We run assays for other labs and build our own instruments, for our benches and for the ones we install and look after at client sites. The next one is a benchtop gantry liquid dispenser: it shoots up to four reagents, 15 ml of each, into standard microplates without touching them, and washes its outlets between runs. We need about 60 a year. It's a mid-priced instrument: precision and easy repair come before the last bit of cost. Our shop cuts and bends sheet, welds, turns, mills, routes and prints, and we have regular suppliers for castings, mouldings, extrusions, gears, springs, circuit boards and coatings.

Plates are ANSI/SLAS, 127.76 x 85.48 mm and 14.35 high, with 96, 384 or 1536 wells, and every reagent must reach every well. Some jobs use deeper plates, up to 30 mm high. Plates go in by hand or by robot gripper, so access has to stay open. The head should travel at 150 mm/s, return to a spot within 0.05 mm and carry 0.5 kg, as we'll want bigger heads later. Bench space is 550 wide, 400 deep and 550 high, hoses included but not the mains plug. Keep it under 20 kg so two people can move it easily.

It gets 110 V mains, about 20 W in normal use, and clean air at 40 to 80 psi from the wall. It's run from a browser on the lab network. People will spill things on top of it, and that mustn't reach the electronics. They'll also lean on it: 100 N down on the end of any arm must do no harm. Hands will be near it while it moves, so it has to meet IEC 61010-1, including the limits for a trapped finger: 150 N and 50 N/cm².

# The design

**What the brief turns into**

Each reagent has its own outlet, and every outlet must reach every well. With four outlets at 9 mm pitch, the 1536 plate needs 2 × (34.9 + 13.5) = 97 mm of travel front to back. From the parking place over the wash trough to the last column is 190 mm. Three loads matter: 100 N on the arm's end, a stalled axis on a finger, and the push needed to move the arm.

**1. The plate stands still and the head moves.** A moving plate would slosh, and a gripper would have to find it. The nest is therefore fixed, and two stacked axes carry the head: X with 210 mm of stroke, Y with 160.

**2. The arm has one root, at the back.** A second rail at the front would steady it, but would stand where hands and grippers come in. The X axis lies behind the plate, and the Y axis hangs forward from its table on a 6.35 mm bracket. The price is a large roll moment: 100 N × 234 mm = 23.4 N m. X therefore gets a size 15 guide with one long block, rated 73 N m in roll. Y, which carries only the head, has size 12.

**3. Push hard enough, but not too hard.** A belt on a 20-tooth GT2 pulley moves 40 mm a turn. At 0.089 N m it pushes 0.089 × 2π / 0.040 = 14 N, and an eighth step is 25 µm, half the error allowed. A ball screw of 12 mm lead gives 0.089 × 2π / 0.012 × 0.8 = 37 N and 7.5 µm. At 150 mm/s it turns at 750 rpm. A 5 mm lead at the same torque would push about 90 N, far too much for a finger.

The NEMA 17 motor is rated 0.42 N m at 1.5 A. Fixed resistors hold it to 0.45 A at the crest: 0.42 × 0.45 / 1.5 / √2 = 0.089 N m. The arm, head and payload come to about 3.4 kg, and the motor's rotor, 110 g and 25 mm across, acts like ½ × 0.11 × (12.5 × 2π / 12)² = 2.4 kg more, so 2 m/s² takes 12 N. Seals and cables may take another 10, against 28 N at full speed.

With no loss in the screw, a stalled axis pushes 0.089 × 2π / 0.012 = 47 N, and I take that as the stall force. Strip clamp and end cap meet the table with faces 9 mm high, so a finger 12 mm wide bears 47 / 1.08 = 44 N/cm².

**4. The motors fold back beside their axes.** In line, the Y motor and its coupling would bring the depth to about 400 mm, the whole allowance. Two 30-tooth pulleys at 57 mm centres turn the drive round in a case 22 mm deep. Two angular-contact bearings fix each screw at the motor end, and a floating 696 carries the other.

**5. Height is set by hand.** The drops fly, so height changes only with the type of plate. A motor like the others would weigh 450 g, nearly the whole payload. Instead a dovetail slide with a brass gib moves 26.5 mm by rack and pinion, and two thumbscrews lock it.

At the lower stop the tips clear a standard plate by 1.15 mm. For deep plates the 16 mm riser under the nest comes out, and the nest fits the same pins in the deck and has its own threads there. The beam then clears 34.5 mm over the plate seat, and the tips stop at 31.5.

**6. Air and timed valves meter the liquid.** Four syringe pumps would need four more drives. Here a precision regulator gives up to 15 psi to four 15 ml reservoirs, and a solenoid microvalve on each line times the dose. A relief valve opens at 20 psi. The reservoirs stand outside the right wall, where their level shows and a leak runs down outside the cabinet.

The four valves stand in a grooved aluminium holder under one clamp strip. At home the tips park over the trough. Between runs a loose bath is stood there under the raised head, which is then let down by hand to dip the tips. During runs the bath waits in the pocket at the left of the deck.

**7. The deck is the roof.** It is one 9.5 mm aluminium plate. Cables cross it only in two sealed glands, its four screws have O-rings, and all other holes are blind. The walls stand in a groove under its edge against a sponge strip. What drips into the X axis drains through a gutter to the front edge.

**8. Moving lines have two ways.** Valve cable, Y home lead and liquid tubes run in a twelve-link chain behind X. Valve cable and tubes then arch to the head, the cable in a ribbed conduit. The Y motor's cables hang in free loops to their gland. The arch sets the overall height.

**9. Mains stays apart.** It runs in sheathed cable with booted tabs to an enclosed 24 V supply. The stop button has two contacts, and either cuts motors and valves and vents the air. A small computer serves the browser page.

**Making, at 60 a year**

No piece repays a mould. The axes' two profiles need extrusion dies, which are simple.
- *Cabinet walls, brackets, strips, scales:* laser-cut sheet, bent where needed. The shell is one 1.5 mm steel sheet rolled round four corners; the side panel closes its gap.
- *Deck, nest, riser, tables, end blocks, arm and head:* milled 6061, anodised but for the tables, end blocks and adapter. The slide's two halves are hard anodised.
- *Axis bases and side covers:* sawn and drilled 6063 profile, one section each for both axes; the rail's groove is milled into the base.
- *Trough and bath:* milled polypropylene.
- *End caps, strip clamps, belt and table covers, cable anchor:* printed PA12, since they carry little and have pockets and thin walls.
- *Rack, gib, bush:* brass, against stainless or hard-anodised partners.
- *Bought:* guides, screws, motors, bearings, belts, valves, reservoirs, air parts, supply, computer, chain.

**Assembly and service**

1. Fit posts, supply, boards and air parts to the floor, then the shell, regulator and side panel.
2. Build the X axis on the deck: rail, table, dowelled end blocks, bearings, covers. Tighten the nut once the bearings are in, through two holes in the end block. Put both pulleys on with the belt round them, then slide the motor to tension it.
3. Lower the deck onto its O-rings.
4. Add the adapter and chain, then the finished Y axis from the left onto two dowels.
5. Build up the head; lay and tie the lines; add riser, nest, trough, bath and reservoirs.

Boards are changed through a 264 × 82 mm opening at the rear. The trough lifts off two pins.

**Check against the brief**

| Target | Verdict |
|---|---|
| 550 × 400 × 550 mm | Met: about 490 × 360 × 465, the height with the head at the rear, where the arch is steepest. That leaves 60 mm of width for the wall's air hose and the network plug |
| Under 20 kg | Met: 18.1 kg |
| Every reagent to every well | Met as drawn, but the rear valve over the front 1536 row stops 0.6 mm short of the bumper, or 0.4 with the plate at the front of its play. Tolerances have yet to be set against that; a thinner bumper would give more |
| Plates to 30 mm | Met without the riser: 34.5 mm under the beam |
| 150 mm/s with 0.5 kg | To be tested; 28 N against an estimated 12 + 10 = 22 |
| Return within 0.05 mm | To be tested; the encoders sit on the motors and don't see the belts |
| 100 N on the arm | To be worked out, then tested. The block takes 23.4 / 73 = 0.32 of its rating, but the X rail's screws pull 23.4 N m / 7.5 mm = 3.1 kN between the few near the block, and one stainless M3 of class 70 yields at 450 × 5.03 = 2.3 kN. If their shares are too high, X needs a wide rail with two rows of screws |
| Finger limits | Force met at a stall, 47 N of 150; pressure to be tested. The blow of 5.8 kg at 150 mm/s comes on top and must be worked out before release; padded faces or less speed would soften it. At 0.56 A and with no loss in the screw it would be 58 N and 54 N/cm², which is over the limit. The resistors therefore hold the motors to 0.45 A: 58 × 0.45 / 0.56 = 47 N, or 44 N/cm² even without loss, at the price of accelerating at 2 m/s² instead of 3 |
| Spills | To be tested by pouring |
| Rest of IEC 61010-1 | To be tested |
| Four reagents, 15 ml each | Met: four 15 ml reservoirs |
| Open access to the plate | Met: at home the arm and head stand left of the nest, the valve plugs 54 mm from the plate |
| 110 V, air at 40 to 80 psi | Met: the supply takes 110 to 230 V, the regulator up to 150 psi. Whether mains 10% low, 99 V, will do is a question for the supply's maker |
| Washing the outlets | Inside, to be tested: wash liquid is put in the reservoirs by hand and shot into the trough. Outside, to be tested: even at the lower stop the tips hang 35.5 mm above the trough, so the bath is 59 mm high and stands 59 - 19 = 40 mm out of it. Filled to 1 mm below its rim, it covers the tips by 40 - 1 - 35.5 = 3.5 mm when the head is let down by hand. The brief has the dispenser wash itself, so the buyer must say if handwork will do; if not, it needs a wash line and a driven height |
| Browser on the lab network | To be tested; the computer and a network socket are there |
| About 20 W | To be tested |
| Mid price | Not costed |

Weak spots still open:
- The nest's spring pushes the plate only lengthwise; 0.52 mm of play stays across it. A second spring should take that up.
- Nothing senses a plate that is too tall for the height set. The head needs a sensor for it.
- Nor does anything sense a bath left in the trough: a run begun with the head down would bend the tips against its wall. A switch must bar the start.
- The gib springs hold the four-valve head, but a 0.5 kg head may sink if the slide is unlocked and let go. It calls for stiffer gib springs.

design.py (build123d, millimetres) builds the pieces and their assembly, and ends with product, the parts list, where each made piece names the folder of its shop programs. Its other words: bodies: what moves as one, the first standing still; joins: how the copies of a body hold; joints: a tree, each at 0 in the pose drawn; holds_by: the pair that keeps a setting, or hand, or load; loose: taken away before the rest moves; stops: copies that meet at the end of a range; loops: pins that close a linkage; couples: gears, screws, belts and cables; cables: drawn only; order: each copy with the way it comes from, and how far; show: about six seconds of the product at work; limp: a chain's hinge; yearly: how many are made in a year; spec: the ratings, loads, sizes and flows of such a product; drives: what moves each axis; tools: tool points with their payload; unit: two parts of one bought reducer or screw. Part 1 of 5:

FILE: design.py
"""A benchtop dispenser. Two ball-screw axes carry four microvalves between a wash trough and a microplate."""
import math
from dataclasses import dataclass

from build123d import *


UP, DOWN, RIGHT, LEFT, BACK, FRONT = (0, 0, 1), (0, 0, -1), (1, 0, 0), (-1, 0, 0), (0, 1, 0), (0, -1, 0)
SIDES = (-1, 1)
ON_BASE = (Align.CENTER, Align.CENTER, Align.MIN)
CUT = Mode.SUBTRACT

# ---- Cabinet
WIDTH, DEPTH, CORNER = 432, 330, 30
DECK_TOP, DECK_T, DECK_EDGE = 145, 9.5, 0.5
DECK_Z = DECK_TOP - DECK_T
SHEET, OVERHANG, SHELL_Z = 1.5, 3, 2
SEAL, SEAL_GROOVE_W, SEAL_SQUEEZE = 3, 4, 1  # the walls stand in a groove under the deck, against a sponge strip; the groove's outer lip is a drip edge
SHELL_H = DECK_Z + SEAL_SQUEEZE - SHELL_Z
SHELL_X, SHELL_Y, SHELL_R = WIDTH / 2 - OVERHANG, DEPTH / 2 - OVERHANG, CORNER - OVERHANG
SEAM_FRONT, SEAM_REAR, SEAM_GAP = -104, 131, 0.4
FOOT_D, FLOOR_Z, FLOOR_T, FLOOR_GAP = 20, 3.5, 3, 0.5
FLOOR_TOP = FLOOR_Z + FLOOR_T
POST, POST_Y, POST_SIDE_HOLE = 25, (-92, 122), 18.5
POST_RING, POST_RING_SEAT = (6, 1.5), 1.15  # an O-ring round each deck screw
POST_X, POST_H = SHELL_X - SHEET - POST / 2, DECK_Z - FLOOR_TOP
POSTS = [(s * POST_X, y) for s in SIDES for y in POST_Y]
WALL_SCREWS = [(y, z) for y in POST_Y for z in (FLOOR_TOP + POST_SIDE_HOLE, DECK_Z - POST_SIDE_HOLE)]
FEET = [(s * 165, t * 122) for s in SIDES for t in SIDES]
CLEAT_X, CLEAT_W, CLEAT_LEG, CLEAT_HOLE = 120, 20, 20, 13
END_CLEAT_X, DRIVER_HOLE = -176, 8  # cleats under the deck hold the shell's two ends and its front; their screws are reached through the floor

# ---- Front, rear and left walls, as (along the wall, height)
ROCKER_AT, ROCKER_CUT, ROCKER_BEZEL = (-150.5, 38), (22.2, 30.2), (25, 33)
DISPLAY_AT, DISPLAY_CUT = (-120.5, 102), (29.2, 28.2)
BUTTONS, BUTTON_HOLE = [(-74, 101.5), (74, 101.5), (74, 65.5)], 22.3
REGULATOR_AT, TRIM_HOLE = (-162, 89.5), 6
INLET_AT, INLET_CUT = (-140, 45), (27.7, 31.7)  # IEC 60320 C14 with fuse drawer
REAR_AT, REAR_OPENING, REAR_RIM = (37, 75), (264, 82), 12  # the boards are changed through this opening
REAR_SCREWS = [(REAR_AT[0] + s * (REAR_OPENING[0] + REAR_RIM) / 2, REAR_AT[1] + t * (REAR_OPENING[1] + REAR_RIM) / 2) for s in (-1, 0, 1) for t in SIDES]
VENTS, VENT = [(REAR_AT[0] + 10 * k, REAR_AT[1]) for k in range(-7, 8)], (4, 50)
WINDOW_AT, WINDOW = (48, 80), (100, 68)
PLATE_RIM, PLATE_T, STUD_RIM = 11, 2, 6
PANEL_STUDS = [(WINDOW_AT[0] + s * (WINDOW[0] / 2 + STUD_RIM), WINDOW_AT[1] + t * 30) for s in SIDES for t in SIDES] + [
    (WINDOW_AT[0], WINDOW_AT[1] + t * (WINDOW[1] / 2 + STUD_RIM)) for t in SIDES]
FAN_AT, FAN, FAN_T, FAN_PITCH, FAN_BORE, GUARD_T = (22, 97.5), 30, 10, 24, 24, 1
FAN_SCREWS = [(s * FAN_PITCH / 2, t * FAN_PITCH / 2) for s in SIDES for t in SIDES]
FAN_LEAD_AT, FAN_LEAD_HOLE = (FAN_AT[0] + 3, 75.5), 6
NETWORK_AT, NETWORK_CUT, USB_AT, USB_CUT = (12, 59), (17.2, 15.2), (45, 56.5), (17.2, 11.2)
AIR_IN_AT, AIR_OUT_AT, BULKHEAD_HOLE = (82, 57), (82, 96), 10.3

# ---- On the right wall: the reservoirs stand outside the cabinet, where their level is seen and a hand lifts them out
RESERVOIR_D, RESERVOIR_L, RESERVOIR_TIP, RESERVOIR_CONE, RESERVOIR_PITCH, RESERVOIR_OUT = 17, 108, 4, 20, 35, 19  # 15 mL conical tube
STAND_Y, STAND_Z, STAND, STAND_CORNER, STAND_SEAT, OUTLETS_Z = 47.5, 6, (135, 33, 42), 5, 6, 120
RESERVOIR_ROW = [RESERVOIR_PITCH * (k - 1.5) for k in range(4)]
STAND_SCREWS = [(s * RESERVOIR_PITCH, STAND[2] / 2) for s in SIDES]
RESERVOIR_OUTLETS = [(STAND_Y + y - RESERVOIR_PITCH / 2, OUTLETS_Z) for y in RESERVOIR_ROW]

# ---- On the floor
SUPPLY_AT, SUPPLY, SUPPLY_PITCH = (-10, -92), (129, 97, 30), 78
BOARD_T, STANDOFF_L, STANDOFF_D = 1.6, 12, 4.2
BOARD_Z = FLOOR_Z + STANDOFF_L
MOTION_AT, MOTION, VALVES_AT, VALVE_BOARD, BOARD_INSET = (-10, 35), (150, 96), (140, 25), (100, 96), 5
COMPUTER_AT, COMPUTER_HOLES = (-140, 65), [(s * 24.5, y) for s in SIDES for y in (-19, 39)]
MOTION_PLUGS = {"supply": (-56, -40), "air valve": (-36, -41), "display": (-20, -41), "air button": (-4, -41), "start button": (10, -41), "stop button": (24, -41),
                "valve board": (50, -41), "computer": (-68, -1.5), "fan": (-68, 16), "x home": (-58, 41), "x motor": (-40, 41), "x encoder": (-20, 41),
                "y motor": (4, 41), "y encoder": (24, 41), "y home": (44, 41)}
VALVE_PLUGS = {"motion board": (-20, -41), "valves": (0, 41)}
PLUG_H = 9
FLOOR_EARTHS = [(-105 + 15 * k, 135) for k in range(6)]  # a stud each for inlet, supply, side panel, shell, rear panel and deck
SIDE_EARTH, SHELL_EARTH, REAR_EARTH, DECK_EARTH, EARTH_STUD, WASHER_T, LUG_T = (90, 22), (-140, 90), (-70, 55), (-20, 140), 4, 0.5, 0.8
BRACKET_Y, BRACKET_W, BRACKET_T, BRACKET_FOOT, BRACKET_H, BONNET, BONNET_HOLE = -112, 40, 3, 32, 104, 20, 20.5
BRACKET_SCREWS = [(s * 10, 20) for s in SIDES]
FILTER_AT, AIR_VALVE_AT, AIR_UNIT_PITCH = (-195, -20), (-135, -45), 30
MANIFOLD_AT, MANIFOLD, GALLERY_Y, GALLERY_Z, PORT_PITCH, PORTS = (85, 104), (88, 20, 16), 3, 6, 11, 7
PORT_X = [PORT_PITCH * (k - (PORTS - 1) / 2) for k in range(PORTS)]
FITTING_H = 14
# The mains run in sheathed cable, in clips on the floor, and a boot shuts in the tabs of inlet and rocker
MAINS_D, CORE_D, MAINS_X, MAINS_CLIPS_Y, CLIP_W, CLIP_T, CLIP_REACH = 6.5, 2.4, -99, (50, -5, -60), 8, 1, 8
MAINS_CLIPS = [(MAINS_X - CLIP_REACH, y) for y in MAINS_CLIPS_Y]
BOOT_T, BOOT_STRETCH, BOOT_FROM, BOOT_OUTLET, BOOT_ROOM, BOOT_NECK = 2, 1.6, 9, 10, 18, 5

# ---- On the deck
POCKET_AT, POCKET, POCKET_R = (-132, -63), (86, 148, 5), 8
BOTTLE_RACK_HOLES = [(-202, -53), (-202, 33)]
GROOVE_AT, GROOVE, GROOVE_W, GROOVE_DEPTH = (118, -63), (180, 156), 2.5, 1
TROUGH_AT, TROUGH, LIP_DROP, TROUGH_EDGE = (-4, -83), (54, 190, 26), 13, 1.5
BASIN, BASIN_R, BASIN_FILLET = (34, 174, 19), 12, 5
# A loose bath for the tips. In the basin its rim stands 4.5 above the lowest tips and 1.5 under the valve holder; during runs it waits in the deck's pocket
BATH, BATH_R, BATH_WALL, BATH_DEPTH, BATH_FOOT = (32, 48, 59), 6, 2, 12, 5
TROUGH_PINS, TROUGH_PIN_H = [(s * 21.5, s * 50) for s in SIDES], 10  # one in each side wall, so that a push from either side jams the trough on a pin
NEST_AT, RISER, NEST = (124, -67), (137, 90, 16), (144, 98, 35.5)
PLATE, NEST_POCKET, NEST_SEAT, NEST_LEAD = (127.76, 85.48, 14.35), (128.3, 86, 1.5), 30, 1  # ANSI/SLAS 1-2004 and 2-2004 microplate, with corners down to R1.58
GRIP_GAP, GRIP_FLOOR, END_GAP = 95, 24.5, 64
# The nest's pins and screws fit the deck as they fit the riser. On the riser the beam clears plates to 18 high, without it to 34
NEST_SCREWS, RISER_SCREWS, NEST_PINS = ([(s * 35, s * y) for s in SIDES] for y in (25, -25, 0))
NEST_PIN_H, NEST_EDGE = 4, 0.5
PUSHER, PUSHER_Y, PUSHER_Z, PUSHER_PITCH, PUSHER_SCREW_Z = (10, 20, 12), 27, 22.5, 11, 4
PLATE_SHIFT = (NEST_POCKET[0] - PLATE[0]) / 2
# A leaf spring pushes a plate of any standard length to the right with 0.27 to 0.36 N, its tail free in a recess of the seat.
# At a friction of 0.5 its ramp takes 0.19 N to pass, and an empty plate weighs 0.27 N on that end
LEAF_T, LEAF_W, LEAF_FOOT, LEAF_R, LEAF_TOP, LEAF_NOSE_Z, LEAF_RAMP, LEAF_TAIL = 0.15, 2.5, (18, 7.5), 0.6, 16.5, 9.1, 12, 1.3
LEAF_FREE, LEAF_RECESS = (5, 7), (8, 1.5)  # degrees that its two upper bends open with no plate in the nest
# The deck's through holes are sealed, by glands and O-rings, and all others are blind: a spill stays out of the cabinet
MOTOR_GLAND, CHAIN_GLAND, GLAND_M, GLAND_PITCH, GLAND_THREAD, GLAND_FLATS, GLAND_H = (-45, 147), (0, 122), 20, 1.5, 9, 24, 22
MOTOR_WAYS = {"x motor": (-2.8, 2.8, 4), "x encoder": (2.8, 2.8, 4), "y motor": (2.8, -2.8, 4), "y encoder": (-2.8, -2.8, 4), "x home": (0, 0, 2.4)}  # (x, y, diameter)
CHAIN_WAYS = {"valves": (0, -2.5, 4), "y home": (0, 2.5, 2.4)}
# The X base drains into a gutter, which falls under the trough to the deck's front edge, and drips from the trough's lip
DRAIN_X, DRAIN_Y, DRAIN_D, GUTTER_BACK, GUTTER_DEPTHS, SPOUT_D = 104, 12, 4, 15, (1.5, 4), 6
CHAIN_Y, CHAIN_H, CHAIN_BEND_X, LINK, LINKS, BEND_HINGES = 122, 13, 110.5, 20, 12, 5
CHAIN_W, LOWER_LINKS, LINK_STOP, LINK_PIN, LINK_BAR, CHEEK_T, CHEEK_PLAY, CHEEK_SKIN = 19.5, 2, 40, 4, (6, 1.2), 1.5, 0.15, 0.4
CHAIN_END, CHAIN_END_T, CHAIN_EARS, CHAIN_PIN_X, TRACK_X, TRACK_H, TRACK_SCREWS = 16, 2, 28, 15.5, (65, 192), 12, (75, 180)
# At each end of the chain a tie draws cables and tubes, in a soft sleeve, onto a saddle of the bracket
BUNDLE_D, SLEEVE_T, SLEEVE_L, SADDLE, TIE_W, TIE_T, TIE_HEAD = 7, 1, 8, (7, 5), 2.5, 1, (4.5, 4, 3.5)
SLEEVE_D = BUNDLE_D + 2 * SLEEVE_T
LINK_TURN, CHAIN_LOW, CHAIN_FIXED_X = 180 / BEND_HINGES, DECK_TOP + CHAIN_END_T + CHAIN_H / 2, CHAIN_BEND_X - LOWER_LINKS * LINK - CHAIN_PIN_X
CHAIN_HIGH = CHAIN_LOW + LINK / math.tan(math.radians(LINK_TURN / 2))


# ---- Both axes, along x from the motor end of the base, z up from its underside
@dataclass
class Guide:
    """A miniature rail with one long block, and the sizes that base and table take from it."""
    name: str
    rail: tuple
    rail_pitch: float
    rail_first: float
    seat: float
    block: tuple
    top: float
    x: float
    square: float
    thread: float
    neck: float
    nut_face: float


# X carries the overhung arm. Its block is rated 73 N m in roll and 58 in pitch and yaw: a stall at the beam's end, or 100 N on it, takes a third of that at most
X_GUIDE = Guide("MGN15H", rail=(15, 10), rail_pitch=40, rail_first=10.5, seat=5, block=(58.8, 32, 12), top=21, x=-6.3, square=25, thread=4, neck=35, nut_face=42)
Y_GUIDE = Guide("MGN12H", rail=(12, 8), rail_pitch=25, rail_first=19, seat=7, block=(45.4, 27, 10), top=20, x=-13, square=20, thread=3.5, neck=32, nut_face=29)
AXIS_W, BODY_H, SCREW_Z, TABLE_TOP, TABLE_L, OVERRUN = 54, 37.5, 26.5, 51, 72, 3
X_STROKE, Y_STROKE, Y_POSE, LEAD = 210, 160, 10, 12
NUT_D, NUT_L, NUT_FLANGE, NUT_PITCH, NUT_BOSS_Z = 18, 17, (4, 31, 18), 25, 16
BUMPER, BUMPER_SEATS, BUMPER_GRIP = (16, 9, 8), (5, 2), 0.3
X_TABLE = OVERRUN + TABLE_L / 2
X_LENGTH, Y_LENGTH = (X_TABLE + stroke + guide.nut_face + NUT_FLANGE[0] + BUMPER[2] - BUMPER_SEATS[1] for stroke, guide in ((X_STROKE, X_GUIDE), (Y_STROKE, Y_GUIDE)))
X_ORIGIN, Y_ORIGIN = (-117, 69, DECK_TOP), (-104.5, 105, 236.5)
Y_TABLE = X_TABLE + Y_STROKE - Y_POSE
COVER_T, COVER_LIP, COVER_Z, CREASE_Z, SLOT_W, COVER_SCREW = 2.5, 2, 0.5, 19, 33, (7, 12.2)
BASE_W, BASE_H, BASE_INSIDE, BASE_FLOOR = AXIS_W - 2 * COVER_T, 24, 37, 7.5
WALL_Y = (BASE_W + BASE_INSIDE) / 4
Y_MOUNT_X, BASE_PINS = (10, 129, 229), [(54, -11), (204, -11)]
X_MOUNTS = [(x, s * 12.25) for x in (15, 75, 180, 285) for s in SIDES]
END_SCREWS, END_PINS = [(s * WALL_Y, z) for s in SIDES for z in (5.5, 19)], [(s * 11, 3.7) for s in SIDES]
RAIL_SHORT, RAIL_PLAY, RAIL_SUNK, RACE = 1.5, 0.1, 4.5, 2.4
GUIDE_LIP, LIP_GAP, BOSS_GAP, NUT_ACCESS = 2, 10, 0.3, 6  # two lips lead the table onto its block; the nut's screws are reached through the end block
LIP_ROOM = (0, 0.2)  # the first lip (on X the front one, on Y the upper) is pushed against the block's datum face and squares the table; the other stays clear
SCREW_D, JOURNAL, SPINDLE, FLAT = 8, 6, 5, 0.5
THRUST, FLOATING, FLOATING_X, FLOAT_ROOM, THRUST_PROUD = (17, 6), (15, 5), 8, 0.5, 1  # bearings 706 and 696
SHIM_T = 0.2  # chosen at assembly, so that the motor plate nips the thrust rings
MOTOR_BLOCK_L, END_BLOCK_L, BLOCK_NOTCH, BLOCK_NOTCH_Z = 25, 25, (10, 3, 12), 21
END_RELIEF, END_RELIEF_R, SPARE_HOLES = (25, 0.8), 3.2, (21, 16)  # the relief's flanks are round
# A magnet in the table passes a Hall switch on the base's wall. Y homes first, to the front, then X to the left: the wet tips stop over the trough
SENSOR, SENSOR_NOSE, SENSOR_SCREW, MAGNET, MAGNET_X, HOME_OFF, LEAD_GROOVE = (16, 5.5, 5), 4, 8, (3, 2), -12, 2, (3.5, 9)
X_HOME, Y_HOME = X_TABLE + MAGNET_X + HOME_OFF, X_TABLE + Y_STROKE + MAGNET_X - HOME_OFF
NECK_W, NECK_Z, WING_Z, CHANNEL_W, CHANNEL_Z, TABLE_LEAN = 32, 34, 38, 26.4, 37, (2, 12)
TABLE_HOLES_X, TABLE_HOLES_Y, TABLE_PIN_X, TABLE_NOTCH, NOTCH_R, EAR = 17, 18.5, 30, (12.5, 3.5, 8), 2.2, (12, 46, 3.5)
STRIP_W, STRIP_T, END_COVER_W, END_COVER_PITCH, CLAMP_SCREW_X, CLAMP_H, CLAMP_LEDGE = 25, 0.5, 44, 35, -18, 9, 2.5
CAP_T, CAP_H, CAP_TONGUE, CAP_PANEL = 7, 36, 4, (45, 32, 0.6)
CAP_BUFFER = 5  # as high as the strip clamp, it spreads the table's push on a finger
BELT_CENTRES, PULLEY_TEETH, BELT_PITCH, BELT_W, PULLEY_X, PULLEY_HUB = 57, 30, 2, 6, -36, 7  # GT2
PULLEY_R = PULLEY_TEETH * BELT_PITCH / math.pi / 2 - 0.254
CASE_H, CASE_FROM, CASE_TO, MOTOR_PLATE_T, CASE_T, CASE_WALL, CASE_BEVEL = 41, -20.5, 78, 10, 22, 2.5, 5
CASE_SCREWS, PLATE_SQUARE, TENSION = [(-15.5, 6.5), (72.5, -6.5)], 16, 2
MOTOR, MOTOR_L, MOTOR_PITCH, MOTOR_PILOT, MOTOR_SEAT = 42, 60, 31, 22, 4  # NEMA 17
MOTOR_SCREWS = [(s * MOTOR_PITCH / 2, t * MOTOR_PITCH / 2) for s in SIDES for t in SIDES]
PLATE_SCREWS = [(s * PLATE_SQUARE / 2, t * PLATE_SQUARE / 2) for s in SIDES for t in SIDES]
TABLE_SCREWS = [(s * TABLE_HOLES_X, t * TABLE_HOLES_Y) for s in SIDES for t in SIDES]
TABLE_PINS = [(TABLE_PIN_X, t * TABLE_HOLES_Y) for t in SIDES]
NUT_SCREWS = [(s * NUT_PITCH / 2, SCREW_Z) for s in SIDES]

# ---- Arm, from the middle of the X table's top
ARM_AT = (X_ORIGIN[0] + X_TABLE, X_ORIGIN[1], DECK_TOP + TABLE_TOP)
ADAPTER_LEFT, ADAPTER_BACK, BEAM_Z = Y_ORIGIN[0] - ARM_AT[0], 42, Y_ORIGIN[2] - AXIS_W / 2 - ARM_AT[2]
BEAM_GAP = 1  # the dowels alone set the Y axis's height; its side cover stays clear of the adapter
ADAPTER_H = BEAM_Z - BEAM_GAP
Y_BRACKET_T, Y_BRACKET_FRONT, Y_BRACKET_LEG, Y_BRACKET_Z = 6.35, -199, -29, 25
LEG_SCREWS, LEG_SCREW_Z = (-11.5, 11.5, 34.5), 6.5
LEG_PINS = (-22, 23)
ANCHOR_SCREWS, TOWER, TOWER_X = (13, 24), (22, 27, 44), 22
LEDGE_X, LEDGE_Z = CHAIN_BEND_X - (LINKS - LOWER_LINKS - BEND_HINGES + 1) * LINK - CHAIN_PIN_X - ARM_AT[0], CHAIN_HIGH - CHAIN_H / 2 - CHAIN_END_T - ARM_AT[2]
CONDUIT_D, CONDUIT_BORE, CONDUIT_PITCH, CONDUIT_SEAT, CONDUIT_FOOT, TUBE_SLOT = 10, 6.5, 3, 10, (31, CHAIN_Y - ARM_AT[1]), (31, 63.5)
# Two fingers hang in the conduit's socket and snap over its last rib, which stands on two ledges
FINGER_W, FINGER_T, FINGER_ROOT, FINGER_GAP, BARB, BARB_RAMP, CONDUIT_LEDGE = 6, 1.1, 1.5, 1, 0.6, 30, (6, 13, 1)

# ---- Head, from the foot of the height rail on the Y table's top
HEAD_AT = (Y_ORIGIN[0] + TABLE_TOP, -103, 211)
HEAD_TABLE = (Y_ORIGIN[1] - Y_TABLE - HEAD_AT[1], Y_ORIGIN[2] - HEAD_AT[2])
HEAD_PLATE_T, HEAD_PLATE_BACK, SLIDE_W, SLIDE_L, FLANGE_T = 5, 45, 30, 80, 5
DOVE_W, DOVE_H, DOVE_ANGLE, DOVE_ROOM, SLIDE_PLAY = 14, 4.5, 60, 0.3, 0.05
DOVE_SLOPE = 1 / math.tan(math.radians(DOVE_ANGLE))
HEIGHT_TRAVEL, STOP_Y, STOP_Z, STOP_D = 26.5, 10.5, 59.5, 2.5  # at the lower stop the tips clear a standard plate by 1.15
SLIDE_SCREWS = [(s * STOP_Y, z) for s in SIDES for z in (14, 65)]
SLIDER_L, SLIDER_T, SLIDER_Z, LOCK_X, LOCK_PITCH = 50, 18, 71, 2.6, 25.4
MODULE, PINION_TEETH, PINION_W, PINION_X, PINION_BORE, BACKLASH = 0.5, 18, 6, 10.7, 10.2, 0.06
RACK_W, RACK_SEAT, RACK_END, RACK_END_T, END_SCREW_Z = 5, 2, 6, 1.2, (3, 77)
PITCH_R = MODULE * PINION_TEETH / 2
GIB_W, GIB_L, GIB_DIMPLE = 3, SLIDER_L, 2.5
GIB_SCREW_PITCH, GIB_SCREW_L = 41, 3
GIB_SPRING_D, GIB_WIRE, GIB_COILS, GIB_SPRING_FREE = 2.3, 0.4, 5, 5.2  # two press the gib with 9 N each, so that the unlocked slider stays
KNURL_EDGE, KNURL_DEPTH, KNOB_RIBS, LOCK_RIBS, BUSH_TAPER = 0.6, 0.25, 60, 44, 0.5
SHAFT_D, SHAFT_PLAY, SHAFT_L, SHAFT_FLAT_L, BUSH_L = 6, 0.04, 37.5, 7, 7
KNOB_D, KNOB_L, KNOB_NECK_D, KNOB_NECK_L, KNOB_GAP, KNOB_RECESS, KNOB_SET_Z = 15, 13, 8, 13, 0.2, (8.4, 1.2), 19
LOCK_M, LOCK_D, LOCK_L, LOCK_NECK, LOCK_SHANK, LOCK_TIP = 3, 10.5, 5.5, (5, 2.5), 10, (2.3, 2)
SCALE_W, SCALE_T, SCALE_TICKS, TICK, INDEX_L, INDEX_PITCH = 4.5, 0.5, range(20, 73), (0.15, 0.3), 18, 14
LEAD_BLOCK, LEAD_BLOCK_Y, LEAD_BLOCK_Z, LEAD_FOOT, LEAD_SCREWS_Z = (22, 16, 22), 27, 58, (5, 40), (24, 34)
CONDUIT_X, SOCKET_DEPTH, LEAD_WAY, CONDUIT_ROOT_D, CONDUIT_GROOVE = 15, 14, 7, 7.6, 0.62
CABLE_D, BUSH_TAIL = 4, (6, 7)  # a tie draws the bush's tail onto the valve cable
# The ribbed conduit's middle line from its socket to the crown of the arch
CONDUIT_LINE = [(0, 0, 0), (0, 0, 30), (0, 4, 62), (0, 21, 95), (-2, 54, 121), (-3, 91, 130)]

HOLDER, HOLDER_Y, HOLDER_Z, HOLDER_BACK, HOLDER_KEY, HOLDER_BEVEL = (15, 36, 51), -3, 28, 7, 0.8, 4
HOLDER_RECESS = SLIDE_W + 0.1
HOLDER_FOOT, RIBS, RIB_H, RIB_FRONT, GROOVE_R = 3, (13.5, 29.5), 5, 14, 3
VALVE_D, VALVE_L, VALVE_X, VALVE_Z, VALVE_PITCH, STUB, TIP_D, TIP_OUT = 5.6, 23, 12.5, 14, 9, 1.3, 1.2, 6
VALVE_Y = [VALVE_PITCH * (k - 1.5) for k in range(4)]
HOLDER_SCREW_Z, CLAMP_Z, CLAMP = 25.8, 20.4, (36, 12, 2)
UNION_NUT_L, INLET_UNION_Z, INLET_UNION_L, OUTLET_UNION_L, TERMINAL_Z = 4, 40.5, 10.5, 6.5, 38.5

# ---- Screws and holes
PITCH = {1.6: 0.35, 2: 0.4, 2.5: 0.45, 3: 0.5, 4: 0.7, 5: 0.8}
CLEARANCE = {1.6: 1.8, 2: 2.2, 2.5: 2.9, 3: 3.4, 4: 4.5, 5: 5.5}
COUNTERBORE = {2.5: 4.8, 3: 6.4, 4: 7.5, 5: 9.5}
COUNTERSINK, LEAD_IN = 2.24, 0.3
EDGE_BREAK = 0.2  # on cut edges that a hand meets; sheet is brushed to it before it is coated
PRESS, SLIP, ALIGN = -0.02, 0.04, 0.3  # fits: where a dowel stays, where it locates, and where a piece finds its own place before its screws are tightened


@dataclass
class Holes:
    """Like holes that start at places and run along way. kind: drilled, reamed or bored (size is the diameter); tapped, clear, counterbored or countersunk (size is the screw's)."""
    kind: str
    size: float
    places: list
    way: tuple
    depth: float
    blind: bool = False
    seat: float = 0
    fine: float = 0
    narrow: float = 0  # a counterbore's diameter, where the wall has no room for the usual one

    @property
    def pitch(self):
        return self.fine or PITCH[self.size]

    @property
    def bore(self):
        if self.kind == "tapped":
            return round(self.size - self.pitch, 2)
        return CLEARANCE[self.size] if self.kind in ("clear", "counterbored", "countersunk") else self.size

    @property
    def drilled(self):
        return self.depth + (3 * self.pitch if self.kind == "tapped" and self.blind else 0)

    @property
    def mouth(self):
        return {"tapped": self.size, "counterbored": self.narrow or COUNTERBORE.get(self.size), "countersunk": COUNTERSINK * self.size,
                "reamed": self.size + 2 * LEAD_IN, "bored": self.size + 2 * LEAD_IN}.get(self.kind, self.bore)

    def seats(self, sunk=None):
        """Where the heads bear, z out of the hole."""
        return [facing(Vector(p) + Vector(self.way) * (self.seat if sunk is None else sunk), -Vector(self.way)) for p in self.places]


def facing(place, way):
    """A place whose z points along way; its x stays level."""
    way = Vector(way)
    return Plane(place, x_dir=RIGHT if abs(way.Z) > 0.5 else Vector(UP).cross(way), z_dir=way).location


def drill(table):
    for holes in table.values():
        with Locations(*[facing(p, holes.way) for p in holes.places]):
            Cylinder(holes.bore / 2, holes.drilled, align=ON_BASE, mode=CUT)
            if holes.kind in ("tapped", "counterbored"):
                Cylinder(holes.mouth / 2, holes.seat or holes.depth, align=ON_BASE, mode=CUT)
            elif holes.mouth > holes.bore:
                Cone(holes.mouth / 2, holes.bore / 2, (holes.mouth - holes.bore) / 2, align=ON_BASE, mode=CUT)


def block(xs, ys, zs, mode=Mode.ADD):
    with Locations((min(xs), min(ys), min(zs))):
        Box(*(abs(b - a) for a, b in (xs, ys, zs)), align=Align.MIN, mode=mode)


def rod(d, length, place=(0, 0, 0), way=UP, mode=Mode.ADD):
    with Locations(facing(place, way)):
        Cylinder(d / 2, length, align=ON_BASE, mode=mode)


def span(size, middle=0):
    return middle - size / 2, middle + size / 2


def at_z(points, z, origin=(0, 0)):
    return [(origin[0] + x, origin[1] + y, z) for x, y in points]


def at_x(points, x):
    return [(x, y, z) for y, z in points]


def corners(size):
    return [(s * (size[0] / 2 - BOARD_INSET), t * (size[1] / 2 - BOARD_INSET)) for s in SIDES for t in SIDES]


def turned(*outline):
    """A round piece from its half section, as (radius, z)."""
    with BuildPart() as piece:
        with BuildSketch(Plane.XZ):
            Polygon(*outline, align=None)
        revolve(axis=Axis.Z)
    return piece.part


# ================================================================ Cabinet

AIR_UNIT_SCREWS = [(0, s * AIR_UNIT_PITCH / 2) for s in SIDES]
MANIFOLD_SCREWS = [(s * (PORT_X[-1] - PORT_PITCH / 2), -6) for s in SIDES]
CLEATS = [(s * CLEAT_X, t * (SHELL_Y - SHEET)) for t in SIDES for s in SIDES]
TOP_CLEATS = [(x, t * (SHELL_Y - SHEET)) for x, t in ((END_CLEAT_X, -1), (0, -1), (END_CLEAT_X, 1))]
CLEAT_SCREWS, TOP_CLEAT_SCREWS = ([(x, y - math.copysign(CLEAT_HOLE, y)) for x, y in places] for places in (CLEATS, TOP_CLEATS))
FLOOR_HOLES = {
    "posts": Holes("clear", 5, at_z(POSTS, 0), UP, FLOOR_T),
    "supply": Holes("clear", 3, at_z([(s * SUPPLY_PITCH / 2, 0) for s in SIDES], 0, SUPPLY_AT), UP, FLOOR_T),
    "boards": Holes("drilled", STANDOFF_D, at_z(corners(MOTION), FLOOR_T, MOTION_AT) + at_z(corners(VALVE_BOARD), FLOOR_T, VALVES_AT), DOWN, FLOOR_T),
    "computer": Holes("drilled", STANDOFF_D, at_z(COMPUTER_HOLES, FLOOR_T, COMPUTER_AT), DOWN, FLOOR_T),
    "earth": Holes("drilled", EARTH_STUD, at_z(FLOOR_EARTHS, FLOOR_T), DOWN, FLOOR_T),
    "cleats": Holes("tapped", 3, at_z(CLEAT_SCREWS, FLOOR_T), DOWN, FLOOR_T),
    "mains clips": Holes("tapped", 3, at_z(MAINS_CLIPS, FLOOR_T), DOWN, FLOOR_T),
    "bracket": Holes("clear", 3, at_z(BRACKET_SCREWS, 0, (REGULATOR_AT[0], BRACKET_Y)), UP, FLOOR_T),
    "air units": Holes("tapped", 3, at_z(AIR_UNIT_SCREWS, FLOOR_T, FILTER_AT) + at_z(AIR_UNIT_SCREWS, FLOOR_T, AIR_VALVE_AT) + at_z(MANIFOLD_SCREWS, FLOOR_T, MANIFOLD_AT), DOWN, FLOOR_T),
}


def make_floor():
    inset = SHEET + FLOOR_GAP
    with BuildPart() as floor:
        with BuildSketch():
            RectangleRounded(2 * (SHELL_X - inset), 2 * (SHELL_Y - inset), SHELL_R - inset)
            with Locations(*TOP_CLEAT_SCREWS):
                Circle(DRIVER_HOLE / 2, mode=CUT)
        extrude(amount=FLOOR_T)
        drill(FLOOR_HOLES)
    return floor.part


POST_HOLES = {
    "top": Holes("tapped", 5, [(0, 0, POST_H)], DOWN, 11.5, blind=True),
    "ring": Holes("drilled", POST_RING[0] + 2 * POST_RING[1], [(0, 0, POST_H)], DOWN, POST_RING_SEAT, blind=True),
    "foot": Holes("tapped", 5, [(0, 0, 0)], UP, 11.5, blind=True),
    "wall": Holes("tapped", 5, [(POST / 2, 0, z) for z in (POST_SIDE_HOLE, POST_H - POST_SIDE_HOLE)], LEFT, 9.5, blind=True),
}


def make_post():
    with BuildPart() as post:
        with BuildSketch():
            Rectangle(POST, POST)
        extrude(amount=POST_H)
        drill(POST_HOLES)
    return post.part


SHELL_HOLES = {
    "rear panel": Holes("drilled", STANDOFF_D, [(x, SHELL_Y, z) for x, z in REAR_SCREWS], FRONT, SHEET),
    "earth": Holes("drilled", EARTH_STUD, [(SHELL_EARTH[0], SHELL_Y, SHELL_EARTH[1])], FRONT, SHEET),
    "rack": Holes("drilled", STANDOFF_D, [(SHELL_X, STAND_Y + y, STAND_Z + z) for y, z in STAND_SCREWS], LEFT, SHEET),
}


def make_shell():
    """One sheet, rolled round four corners; the side panel closes the gap between its ends."""
    with BuildPart() as shell:
        with BuildSketch(Plane.XY.offset(SHELL_Z)):
            RectangleRounded(2 * SHELL_X, 2 * SHELL_Y, SHELL_R)
            RectangleRounded(2 * (SHELL_X - SHEET), 2 * (SHELL_Y - SHEET), SHELL_R - SHEET, mode=CUT)
            with Locations((-SHELL_X, (SEAM_FRONT + SEAM_REAR) / 2)):
                Rectangle(4 * SHEET, SEAM_REAR - SEAM_FRONT, mode=CUT)
        extrude(amount=SHELL_H)
        ends = shell.edges().filter_by(Axis.Z).filter_by_position(Axis.X, -WIDTH, -SHELL_X + 2 * SHEET).filter_by_position(Axis.Y, SEAM_FRONT - SEAM_GAP, SEAM_REAR + SEAM_GAP)
        chamfer(shell.edges().filter_by(Plane.XY) + ends, EDGE_BREAK)
        with BuildSketch(Plane.XZ.offset(SHELL_Y)):
            with Locations(ROCKER_AT):
                Rectangle(*ROCKER_CUT)
            with Locations(DISPLAY_AT):
                Rectangle(*DISPLAY_CUT)
            with Locations(*BUTTONS):
                Circle(BUTTON_HOLE / 2)
            with Locations(REGULATOR_AT):
                Circle(TRIM_HOLE / 2)
        extrude(amount=-SHEET, mode=CUT)
        with BuildSketch(Plane.XZ.offset(-SHELL_Y)):
            with Locations(REAR_AT):
                RectangleRounded(*REAR_OPENING, 5)
        extrude(amount=SHEET, mode=CUT)
        chamfer(shell.edges(Select.LAST).filter_by(Plane.XZ), EDGE_BREAK)
        with BuildSketch(Plane.XZ.offset(-SHELL_Y)):
            with Locations(INLET_AT):
                Rectangle(*INLET_CUT)
        extrude(amount=SHEET, mode=CUT)
        with BuildSketch(Plane.YZ.offset(SHELL_X)):
            with Locations(*WALL_SCREWS):
                Circle(CLEARANCE[5] / 2)
            with Locations(*RESERVOIR_OUTLETS):
                Circle(BULKHEAD_HOLE / 2)
        extrude(amount=-SHEET, mode=CUT)
        drill(SHELL_HOLES)
    return shell.part


REAR_PANEL_HOLES = {"earth": Holes("drilled", EARTH_STUD, at_z([REAR_EARTH], 0), UP, SHEET)}


def make_rear_panel():
    with BuildPart() as panel:
        with BuildSketch():
            with Locations(REAR_AT):
                RectangleRounded(REAR_OPENING[0] + 2 * REAR_RIM, REAR_OPENING[1] + 2 * REAR_RIM, 5)
            with Locations(*VENTS):
                SlotOverall(VENT[1], VENT[0], rotation=90, mode=CUT)
            with Locations(*REAR_SCREWS):
                Circle(CLEARANCE[3] / 2 + 0.2, mode=CUT)
        extrude(amount=SHEET)
        chamfer(panel.edges().filter_by(Plane.XY), EDGE_BREAK)
        drill(REAR_PANEL_HOLES)
    return panel.part


def angle_bracket(width, foot, height, t):
    """A foot along +y on z = 0 and an upright on y = 0, bent at a radius of one thickness."""
    with BuildPart() as bracket:
        with BuildSketch(Plane.YZ) as section:
            Polygon((0, 0), (foot, 0), (foot, t), (t, t), (t, height), (0, height), align=None)
            fillet(section.vertices().sort_by_distance((t, t, 0))[0], t)
            fillet(section.vertices().sort_by_distance((0, 0, 0))[0], 2 * t)
        extrude(amount=width / 2, both=True)
    return bracket.part


def make_cleat():
    with BuildPart() as cleat:
        add(angle_bracket(CLEAT_W, CLEAT_LEG, CLEAT_LEG, SHEET))
        rod(CLEARANCE[4], SHEET, (0, CLEAT_HOLE, 0), mode=CUT)
    return cleat.part


BRACKET_HOLES = {"screws": Holes("tapped", 3, at_z(BRACKET_SCREWS, 0), UP, BRACKET_T)}


def make_regulator_bracket():
    with BuildPart() as bracket:
        add(angle_bracket(BRACKET_W, BRACKET_FOOT, BRACKET_H, BRACKET_T))
        rod(BONNET_HOLE, BRACKET_T, (0, 0, REGULATOR_AT[1] - FLOOR_TOP), BACK, CUT)
        drill(BRACKET_HOLES)
    return bracket.part


STAND_BORE = RESERVOIR_D + 0.6


def make_reservoir_rack():
    """A channel with its back on y = 0: each tube passes the upper shelf, and its cone sits in the lower."""
    length, depth, height = STAND
    with BuildPart() as rack:
        with BuildSketch(Plane.YZ) as section:
            Rectangle(depth, height, align=Align.MIN)
            fillet(section.vertices().group_by(Axis.X)[0], 2 * SHEET)
            with Locations((SHEET, SHEET)):
                RectangleRounded(2 * depth, height - 2 * SHEET, SHEET, align=Align.MIN, mode=CUT)
        extrude(amount=length / 2, both=True)
        fillet(rack.edges().filter_by(Axis.Z).group_by(Axis.Y)[-1], STAND_CORNER)
        for x in RESERVOIR_ROW:
            rod(STAND_SEAT, SHEET, (x, RESERVOIR_OUT, 0), mode=CUT)
            rod(STAND_BORE, SHEET, (x, RESERVOIR_OUT, height), DOWN, CUT)
        for x, z in STAND_SCREWS:
            rod(CLEARANCE[3] + 0.2, SHEET, (x, 0, z), BACK, CUT)
    return rack.part


SIDE_PANEL_HOLES = {
    "studs": Holes("drilled", 3, at_z(PANEL_STUDS, 0), UP, SHEET),
    "earth": Holes("drilled", EARTH_STUD, at_z([SIDE_EARTH], 0), UP, SHEET),
}


def make_side_panel():
    with BuildPart() as panel:
        with BuildSketch():
            with Locations(((SEAM_FRONT + SEAM_REAR) / 2, SHELL_Z + SHELL_H / 2)):
                Rectangle(SEAM_REAR - SEAM_FRONT - 2 * SEAM_GAP, SHELL_H)
            with Locations(WINDOW_AT):
                RectangleRounded(*WINDOW, 2, mode=CUT)
            with Locations(*WALL_SCREWS):
                Circle(CLEARANCE[5] / 2, mode=CUT)
        extrude(amount=SHEET)
        chamfer(panel.edges().filter_by(Plane.XY), EDGE_BREAK)
        drill(SIDE_PANEL_HOLES)
    return panel.part


CONNECTOR_PLATE_HOLES = {"fan nuts": Holes("drilled", STANDOFF_D, at_z(FAN_SCREWS, 0, FAN_AT), UP, PLATE_T)}


def make_connector_plate():
    with BuildPart() as plate:
        with BuildSketch():
            with Locations(WINDOW_AT):
                RectangleRounded(WINDOW[0] + 2 * PLATE_RIM, WINDOW[1] + 2 * PLATE_RIM, 3)
            with Locations(*PANEL_STUDS):
                Circle(CLEARANCE[3] / 2, mode=CUT)
            with Locations(FAN_AT):
                Circle(FAN_BORE / 2, mode=CUT)
            for at, size in ((NETWORK_AT, NETWORK_CUT), (USB_AT, USB_CUT)):
                with Locations(at):
                    Rectangle(*size, mode=CUT)
            with Locations(FAN_LEAD_AT):
                Circle(FAN_LEAD_HOLE / 2, mode=CUT)
            with Locations(AIR_IN_AT, AIR_OUT_AT):
                Circle(BULKHEAD_HOLE / 2, mode=CUT)
        extrude(amount=PLATE_T)
        drill(CONNECTOR_PLATE_HOLES)
    return plate.part


def make_fan_guard():
    with BuildPart() as guard:
        with BuildSketch():
            RectangleRounded(FAN, FAN, 3)
            Circle(2.5, mode=CUT)
            with PolarLocations(8.8, 12):
                SlotOverall(8.4, 1.6, mode=CUT)
            with Locations(*FAN_SCREWS):
                Circle(CLEARANCE[3] / 2, mode=CUT)
        extrude(amount=GUARD_T)
    return guard.part


MANIFOLD_HOLES = {
    **{name: Holes("drilled", 4, [(s * MANIFOLD[0] / 2, GALLERY_Y, GALLERY_Z)], (-s, 0, 0), MANIFOLD[0] / 2) for s, name in zip(SIDES, ("near gallery", "far gallery"))},
    **{name: Holes("tapped", 5, [(s * MANIFOLD[0] / 2, GALLERY_Y, GALLERY_Z)], (-s, 0, 0), 6, blind=True) for s, name in zip(SIDES, ("feed", "plug"))},
    "ports": Holes("tapped", 5, [(x, GALLERY_Y, MANIFOLD[2]) for x in PORT_X], DOWN, 6.5, blind=True),
    "screws": Holes("clear", 3, at_z(MANIFOLD_SCREWS, MANIFOLD[2]), DOWN, MANIFOLD[2]),
}


def make_manifold():
    with BuildPart() as manifold:
        with BuildSketch():
            Rectangle(*MANIFOLD[:2])
        extrude(amount=MANIFOLD[2])
        drill(MANIFOLD_HOLES)
    return manifold.part


def bare_board(size):
    with BuildPart() as board:
        with BuildSketch():
            Rectangle(*size)
            with Locations(*corners(size)):
                Circle(3.2 / 2, mode=CUT)
        extrude(amount=BOARD_T)
    return board.part


def make_motion_board():
    return bare_board(MOTION)


def make_valve_board():
    return bare_board(VALVE_BOARD)


# ================================================================ Deck, nest and trough

CHAIN_SCREWS, BLIND_THREAD, PIN_SEAT = [(0, s * CHAIN_EARS / 2) for s in SIDES], 5.8, 6
DECK_HOLES = {
    "posts": Holes("countersunk", 5, at_z(POSTS, DECK_T), DOWN, DECK_T),
    "rack": Holes("tapped", 4, at_z(BOTTLE_RACK_HOLES, DECK_T), DOWN, BLIND_THREAD, blind=True),
    "axis": Holes("tapped", 3, at_z(X_MOUNTS, DECK_T, X_ORIGIN), DOWN, BLIND_THREAD, blind=True),
    "axis pins": Holes("reamed", 4 + SLIP, at_z(BASE_PINS, DECK_T, X_ORIGIN), DOWN, 4.5, blind=True),
    "riser": Holes("tapped", 3, at_z(RISER_SCREWS, DECK_T, NEST_AT), DOWN, BLIND_THREAD, blind=True),
    "nest": Holes("tapped", 3, at_z(NEST_SCREWS, DECK_T, NEST_AT), DOWN, BLIND_THREAD, blind=True),
    "nest pins": Holes("reamed", 4 + PRESS, at_z(NEST_PINS, DECK_T, NEST_AT), DOWN, PIN_SEAT, blind=True),
    "trough pins": Holes("reamed", 4 + PRESS, at_z(TROUGH_PINS, DECK_T, TROUGH_AT), DOWN, PIN_SEAT, blind=True),
    "chain": Holes("tapped", 3, at_z(CHAIN_SCREWS, DECK_T, (CHAIN_FIXED_X, CHAIN_Y)), DOWN, BLIND_THREAD, blind=True),
    "track": Holes("tapped", 2.5, [(x, CHAIN_Y, DECK_T) for x in TRACK_SCREWS], DOWN, BLIND_THREAD, blind=True),
    "glands": Holes("tapped", GLAND_M, at_z([MOTOR_GLAND, CHAIN_GLAND], DECK_T), DOWN, DECK_T, fine=GLAND_PITCH),
    "cleats": Holes("tapped", 3, at_z(TOP_CLEAT_SCREWS, 0), UP, BLIND_THREAD, blind=True),
    "earth": Holes("tapped", EARTH_STUD, at_z([DECK_EARTH], 0), UP, BLIND_THREAD, blind=True),
}
GUTTER_X = X_ORIGIN[0] + DRAIN_X
GUTTER = [(y, DECK_T - depth) for y, depth in zip((X_ORIGIN[1] + GUTTER_BACK, -DEPTH / 2 - DRAIN_D), GUTTER_DEPTHS)]

def rim(width):
    """A band along the top of the walls."""
    with BuildSketch() as band:
        for inset, mode in (((SHEET - width) / 2, Mode.ADD), ((SHEET + width) / 2, CUT)):
            RectangleRounded(2 * (SHELL_X - inset), 2 * (SHELL_Y - inset), SHELL_R - inset, mode=mode)
    return band.sketch


def make_deck():
    with BuildPart() as deck:
        with BuildSketch():
            RectangleRounded(WIDTH, DEPTH, CORNER)
        extrude(amount=DECK_T)
        chamfer(deck.edges().group_by(Axis.Z)[-1], DECK_EDGE)
        with BuildSketch(Plane.XY.offset(DECK_T)):
            with Locations(POCKET_AT):
                RectangleRounded(*POCKET[:2], POCKET_R)
        extrude(amount=-POCKET[2], mode=CUT)
        with BuildSketch(Plane.XY.offset(DECK_T)):
            with Locations(GROOVE_AT):
                RectangleRounded(GROOVE[0] + GROOVE_W, GROOVE[1] + GROOVE_W, POCKET_R + GROOVE_W / 2)
                RectangleRounded(GROOVE[0] - GROOVE_W, GROOVE[1] - GROOVE_W, POCKET_R - GROOVE_W / 2, mode=CUT)
        extrude(amount=-GROOVE_DEPTH, mode=CUT)
        with BuildSketch(Plane.YZ.offset(GUTTER_X)):
            Polygon(*[(y, DECK_T) for y, z in GUTTER], *GUTTER[::-1], align=None)
        extrude(amount=DRAIN_D / 2, both=True, mode=CUT)
        rod(DRAIN_D, GUTTER_DEPTHS[0], (GUTTER_X, *GUTTER[0]), mode=CUT)
        extrude(rim(SEAL_GROOVE_W), amount=SEAL, mode=CUT)
        drill(DECK_HOLES)
    return deck.part


TRACK_W = CHAIN_W + 0.5 + 2 * CHAIN_END_T
TRACK_HOLES = {"screws": Holes("countersunk", 2.5, [(x, 0, CHAIN_END_T) for x in TRACK_SCREWS], DOWN, CHAIN_END_T)}


def make_chain_track():
    with BuildPart() as track:
        with BuildSketch(Plane.YZ.offset(TRACK_X[0])):
            Rectangle(TRACK_W, TRACK_H, align=(Align.CENTER, Align.MIN))
            with Locations((0, CHAIN_END_T)):
                Rectangle(TRACK_W - 2 * CHAIN_END_T, TRACK_H, align=(Align.CENTER, Align.MIN), mode=CUT)
        extrude(amount=TRACK_X[1] - TRACK_X[0])
        drill(TRACK_HOLES)
    return track.part


TROUGH_HOLES = {"pins": Holes("countersunk", 4, at_z(TROUGH_PINS, 0), UP, TROUGH_PIN_H + 0.5, blind=True)}
LIP_Y = -DEPTH / 2 - TROUGH_AT[1] - 0.5


def make_trough():
    with BuildPart() as trough:
        with BuildSketch(Plane.XY.offset(-LIP_DROP)):
            RectangleRounded(*TROUGH[:2], 3)
        extrude(amount=TROUGH[2] + LIP_DROP)
        fillet(trough.edges().group_by(Axis.Z)[-1], TROUGH_EDGE)
        block(span(TROUGH[0]), (LIP_Y, TROUGH[1]), (-LIP_DROP, 0), CUT)
        rod(SPOUT_D, LIP_DROP, (GUTTER_X - TROUGH_AT[0], LIP_Y, 0), DOWN, CUT)
        with BuildSketch(Plane.XY.offset(TROUGH[2])):
            RectangleRounded(*BASIN[:2], BASIN_R)
        extrude(amount=-BASIN[2], mode=CUT)
        fillet(trough.edges().filter_by_position(Axis.Z, *span(0.2, TROUGH[2] - BASIN[2])).filter_by(Plane.XY), BASIN_FILLET)
        drill(TROUGH_HOLES)
    return trough.part


def make_bath():
    """A block with a shallow bath in its top; its foot is bevelled to clear the basin's fillet."""
    with BuildPart() as bath:
        with BuildSketch():
            RectangleRounded(*BATH[:2], BATH_R)
        extrude(amount=BATH[2])
        chamfer(bath.edges().group_by(Axis.Z)[0], BATH_FOOT)
        with BuildSketch(Plane.XY.offset(BATH[2])):
            RectangleRounded(BATH[0] - 2 * BATH_WALL, BATH[1] - 2 * BATH_WALL, BATH_R - BATH_WALL)
        extrude(amount=-BATH_DEPTH, mode=CUT)
        chamfer(bath.edges().group_by(Axis.Z)[-1], EDGE_BREAK)
    return bath.part


RISER_HOLES = {
    "screws": Holes("counterbored", 3, at_z(RISER_SCREWS, RISER[2]), DOWN, RISER[2], seat=5),
    "nest": Holes("tapped", 3, at_z(NEST_SCREWS, RISER[2]), DOWN, BLIND_THREAD, blind=True),
    "nest pins": Holes("reamed", 4 + PRESS, at_z(NEST_PINS, RISER[2]), DOWN, PIN_SEAT, blind=True),
    "pins": Holes("reamed", 4 + SLIP, at_z(NEST_PINS, 0), UP, NEST_PIN_H + 0.5, blind=True),
}


def make_riser():
    with BuildPart() as riser:
        with BuildSketch():
            RectangleRounded(*RISER[:2], 5)
        extrude(amount=RISER[2])
        drill(RISER_HOLES)
    return riser.part


PUSHER_SCREWS = [(s * PUSHER_PITCH / 2, PUSHER_SCREW_Z) for s in SIDES]
NEST_HOLES = {
    "screws": Holes("counterbored", 3, at_z(NEST_SCREWS, GRIP_FLOOR), DOWN, GRIP_FLOOR, seat=9.5),
    "pins": RISER_HOLES["pins"],
    "recess": Holes("drilled", LEAF_RECESS[0], [(-PLATE[0] / 2, PUSHER_Y, NEST_SEAT)], DOWN, LEAF_RECESS[1], blind=True),
    "pusher": Holes("tapped", 3, [(-NEST[0] / 2, PUSHER_Y + y, PUSHER_Z + z) for y, z in PUSHER_SCREWS], RIGHT, 7, blind=True),
}


def make_nest():
    """Four corners hold the plate; a gripper reaches it through the gaps between them."""
    with BuildPart() as nest:
        with BuildSketch():
            RectangleRounded(*NEST[:2], 6)
        extrude(amount=NEST[2])
        chamfer(nest.edges().group_by(Axis.Z)[-1], NEST_EDGE)
        with BuildSketch(Plane.XY.offset(NEST_SEAT)):
            RectangleRounded(*NEST_POCKET)
        extrude(amount=NEST[2], mode=CUT)
        chamfer(nest.faces().sort_by(Axis.Z)[-1].inner_wires()[0].edges(), NEST_LEAD)
        block(span(GRIP_GAP), span(NEST[1]), (GRIP_FLOOR, NEST[2]), CUT)
        block(span(NEST[0]), span(END_GAP), (NEST_SEAT, NEST[2]), CUT)
        drill(NEST_HOLES)
    return nest.part


PUSHER_HOLES = {"screws": Holes("counterbored", 3, at_x(PUSHER_SCREWS, -PUSHER[0]), RIGHT, PUSHER[0], seat=4)}


def make_plunger_block():
    """It clamps the foot of the plate spring to the nest, and shields its tongue."""
    with BuildPart() as pusher:
        with BuildSketch(Plane.YZ):
            with Locations((0, PUSHER[2] / 2)):
                RectangleRounded(*PUSHER[1:], 1)
        extrude(amount=-PUSHER[0])
        drill(PUSHER_HOLES)
    return pusher.part


# The leaf's middle line as (x, z) from the foot of its back: up, over, down the ramp to the nose, and away from the plate again
LEAF_BEND, LEAF_LEAN = LEAF_R + LEAF_T / 2, math.radians(LEAF_RAMP)
LEAF_NOSE = LEAF_T + (NEST[0] - PLATE[0]) / 2 + PLATE_SHIFT - (LEAF_R + LEAF_T) + LEAF_BEND / math.cos(LEAF_LEAN)
LEAF_LINE = [(LEAF_T / 2, 0), (LEAF_T / 2, LEAF_TOP), (LEAF_NOSE - (LEAF_TOP - LEAF_NOSE_Z) * math.tan(LEAF_LEAN), LEAF_TOP), (LEAF_NOSE, LEAF_NOSE_Z),
             (LEAF_NOSE - LEAF_TAIL * math.tan(LEAF_LEAN), LEAF_NOSE_Z - LEAF_TAIL)]


def make_plate_spring():
    with BuildPart() as leaf:
        with BuildSketch(Plane.XZ):
            with BuildLine():
                FilletPolyline(*LEAF_LINE, radius=LEAF_BEND)
            trace(line_width=LEAF_T)
        extrude(amount=LEAF_W / 2, both=True)
        with BuildSketch(Plane.YZ):
            RectangleRounded(*LEAF_FOOT, 1, align=(Align.CENTER, Align.MIN))
            with Locations(*PUSHER_SCREWS):
                Circle(CLEARANCE[3] / 2, mode=CUT)
        extrude(amount=LEAF_T)
    return leaf.part


# ================================================================ Axes

def rail_screws(length, guide):
    return [guide.rail_first + k * guide.rail_pitch for k in range(math.ceil((length - 10 - guide.rail_first) / guide.rail_pitch))]


def guide_screws(guide):
    return [(s * guide.square / 2, t * guide.square / 2) for s in SIDES for t in SIDES]


def cover_screws(length):
    return COVER_SCREW[0], length - COVER_SCREW[0]


def base_holes(length, guide, home):
    table = {"rail": Holes("tapped", 3, [(x, 0, guide.seat) for x in rail_screws(length, guide)], DOWN, guide.seat),
             "pins": Holes("reamed", 4 + PRESS, at_z(BASE_PINS, BASE_FLOOR), DOWN, BASE_FLOOR),
             "switch": Holes("tapped", 2, [(home + SENSOR_SCREW, WALL_Y, BASE_H)], DOWN, 6, blind=True)}
    for name, x, way in (("motor end", 0, RIGHT), ("far end", length, LEFT)):
        table[name] = Holes("tapped", 3, at_x(END_SCREWS, x), way, 9.5, blind=True)
        table[name + " pins"] = Holes("reamed", 3 + PRESS, at_x(END_PINS, x), way, 5, blind=True)
    for name, s, way in (("near side", -1, BACK), ("far side", 1, FRONT)):
        table[name] = Holes("tapped", 3, [(x, s * BASE_W / 2, COVER_SCREW[1]) for x in cover_screws(length)], way, (BASE_W - BASE_INSIDE) / 2)
    return table


def base_section():
    with BuildSketch() as section:
        RectangleRounded(BASE_W, BASE_H, 0.5, align=(Align.CENTER, Align.MIN))
        with Locations((0, BASE_FLOOR)):
            RectangleRounded(BASE_INSIDE, BASE_H, 1.5, align=(Align.CENTER, Align.MIN), mode=CUT)
    return section.sketch


X_BASE_HOLES = base_holes(X_LENGTH, X_GUIDE, X_HOME) | {
    "mount": Holes("counterbored", 3, at_z(X_MOUNTS, BASE_FLOOR), DOWN, BASE_FLOOR, seat=2.5),
    "drains": Holes("drilled", DRAIN_D, [(DRAIN_X, s * DRAIN_Y, BASE_FLOOR) for s in SIDES], DOWN, BASE_FLOOR)}
Y_BASE_HOLES = base_holes(Y_LENGTH, Y_GUIDE, Y_HOME) | {"mount": Holes("tapped", 5, [(x, 0, Y_GUIDE.seat) for x in Y_MOUNT_X], DOWN, Y_GUIDE.seat)}


def axis_base(length, guide, holes):
    with BuildPart() as base:
        extrude(Plane.YZ * base_section(), amount=length)
        block((0, length), span(guide.rail[0] + RAIL_PLAY), (guide.seat, BASE_FLOOR), CUT)
        drill(holes)
    return base.part


def make_x_base():
    return axis_base(X_LENGTH, X_GUIDE, X_BASE_HOLES)


def make_y_base():
    return axis_base(Y_LENGTH, Y_GUIDE, Y_BASE_HOLES)


def cover_holes(length):
    return {"screws": Holes("countersunk", 3, [(x - length / 2, AXIS_W / 2, COVER_SCREW[1]) for x in cover_screws(length)], FRONT, COVER_T)}


def cover_section():
    out, wall, lip = AXIS_W / 2, BASE_W / 2, BODY_H - COVER_LIP
    with BuildSketch() as section:
        Polygon((wall, COVER_Z), (out, COVER_Z), (out, CREASE_Z - 0.6), (out - 0.4, CREASE_Z), (out, CREASE_Z + 0.6), (out, BODY_H),
                (SLOT_W / 2, BODY_H), (SLOT_W / 2, lip), (wall, lip), align=None)
        fillet([section.vertices().sort_by_distance(p)[0] for p in ((out, BODY_H, 0), (wall, lip, 0))], 1)
    return section.sketch


def side_cover(length):
    with BuildPart() as cover:
        extrude(Plane.YZ * cover_section(), amount=length / 2 - 0.2, both=True)
        drill(cover_holes(length))
    return cover.part


def make_x_side_cover():
    return side_cover(X_LENGTH)


def make_y_side_cover():
    return side_cover(Y_LENGTH)


CLAMP_SCREWS = [(CLAMP_SCREW_X, s * END_COVER_PITCH / 2) for s in SIDES]
CAP_SCREWS = [(END_BLOCK_L / 2, s * END_COVER_PITCH / 2) for s in SIDES]


def strip(length):
    """The stainless strip covers screw and rail in the middle of the slot; it runs through the table."""
    with BuildPart() as band:
        with BuildSketch():
            Rectangle(length, STRIP_W, align=(Align.MIN, Align.CENTER))
            for x, end in ((-MOTOR_BLOCK_L / 2, MOTOR_BLOCK_L), (length + END_BLOCK_L / 2, END_BLOCK_L)):
                with Locations((x, 0)):
                    Rectangle(end, STRIP_W)
                    RectangleRounded(end - 3, END_COVER_W, 1)
            with Locations(*CLAMP_SCREWS, *at_z(CAP_SCREWS, 0, (length, 0))):
                Circle(CLEARANCE[3] / 2, mode=CUT)
        extrude(amount=STRIP_T)
        chamfer(band.faces().sort_by(Axis.Z)[-1].outer_wire().edges(), EDGE_BREAK)
    return band.part


def make_x_strip():
    return strip(X_LENGTH)


def make_y_strip():
    return strip(Y_LENGTH)


MOTOR_BLOCK_HOLES = {
    "passage": Holes("drilled", 14, [(-MOTOR_BLOCK_L, 0, SCREW_Z)], RIGHT, MOTOR_BLOCK_L),
    "bearings": Holes("bored", THRUST[0], [(-MOTOR_BLOCK_L, 0, SCREW_Z)], RIGHT, 2 * THRUST[1] - THRUST_PROUD + SHIM_T, blind=True),
    "bumper": Holes("bored", BUMPER[0] - BUMPER_GRIP, [(0, 0, SCREW_Z)], LEFT, BUMPER_SEATS[0], blind=True),
    "screws": Holes("counterbored", 3, at_x(END_SCREWS, -MOTOR_BLOCK_L), RIGHT, MOTOR_BLOCK_L, seat=3.5),
    "pins": Holes("reamed", 3 + SLIP, at_x(END_PINS, 0), LEFT, 4, blind=True),
    "plate": Holes("tapped", 3, [(-MOTOR_BLOCK_L, y, SCREW_Z + z) for y, z in PLATE_SCREWS], RIGHT, 7, blind=True),
    "clamp": Holes("tapped", 3, at_z(CLAMP_SCREWS, BODY_H), DOWN, 6, blind=True),
}


def block_section():
    with BuildSketch() as section:
        RectangleRounded(AXIS_W, BODY_H, 1, align=(Align.CENTER, Align.MIN))
    return section.sketch
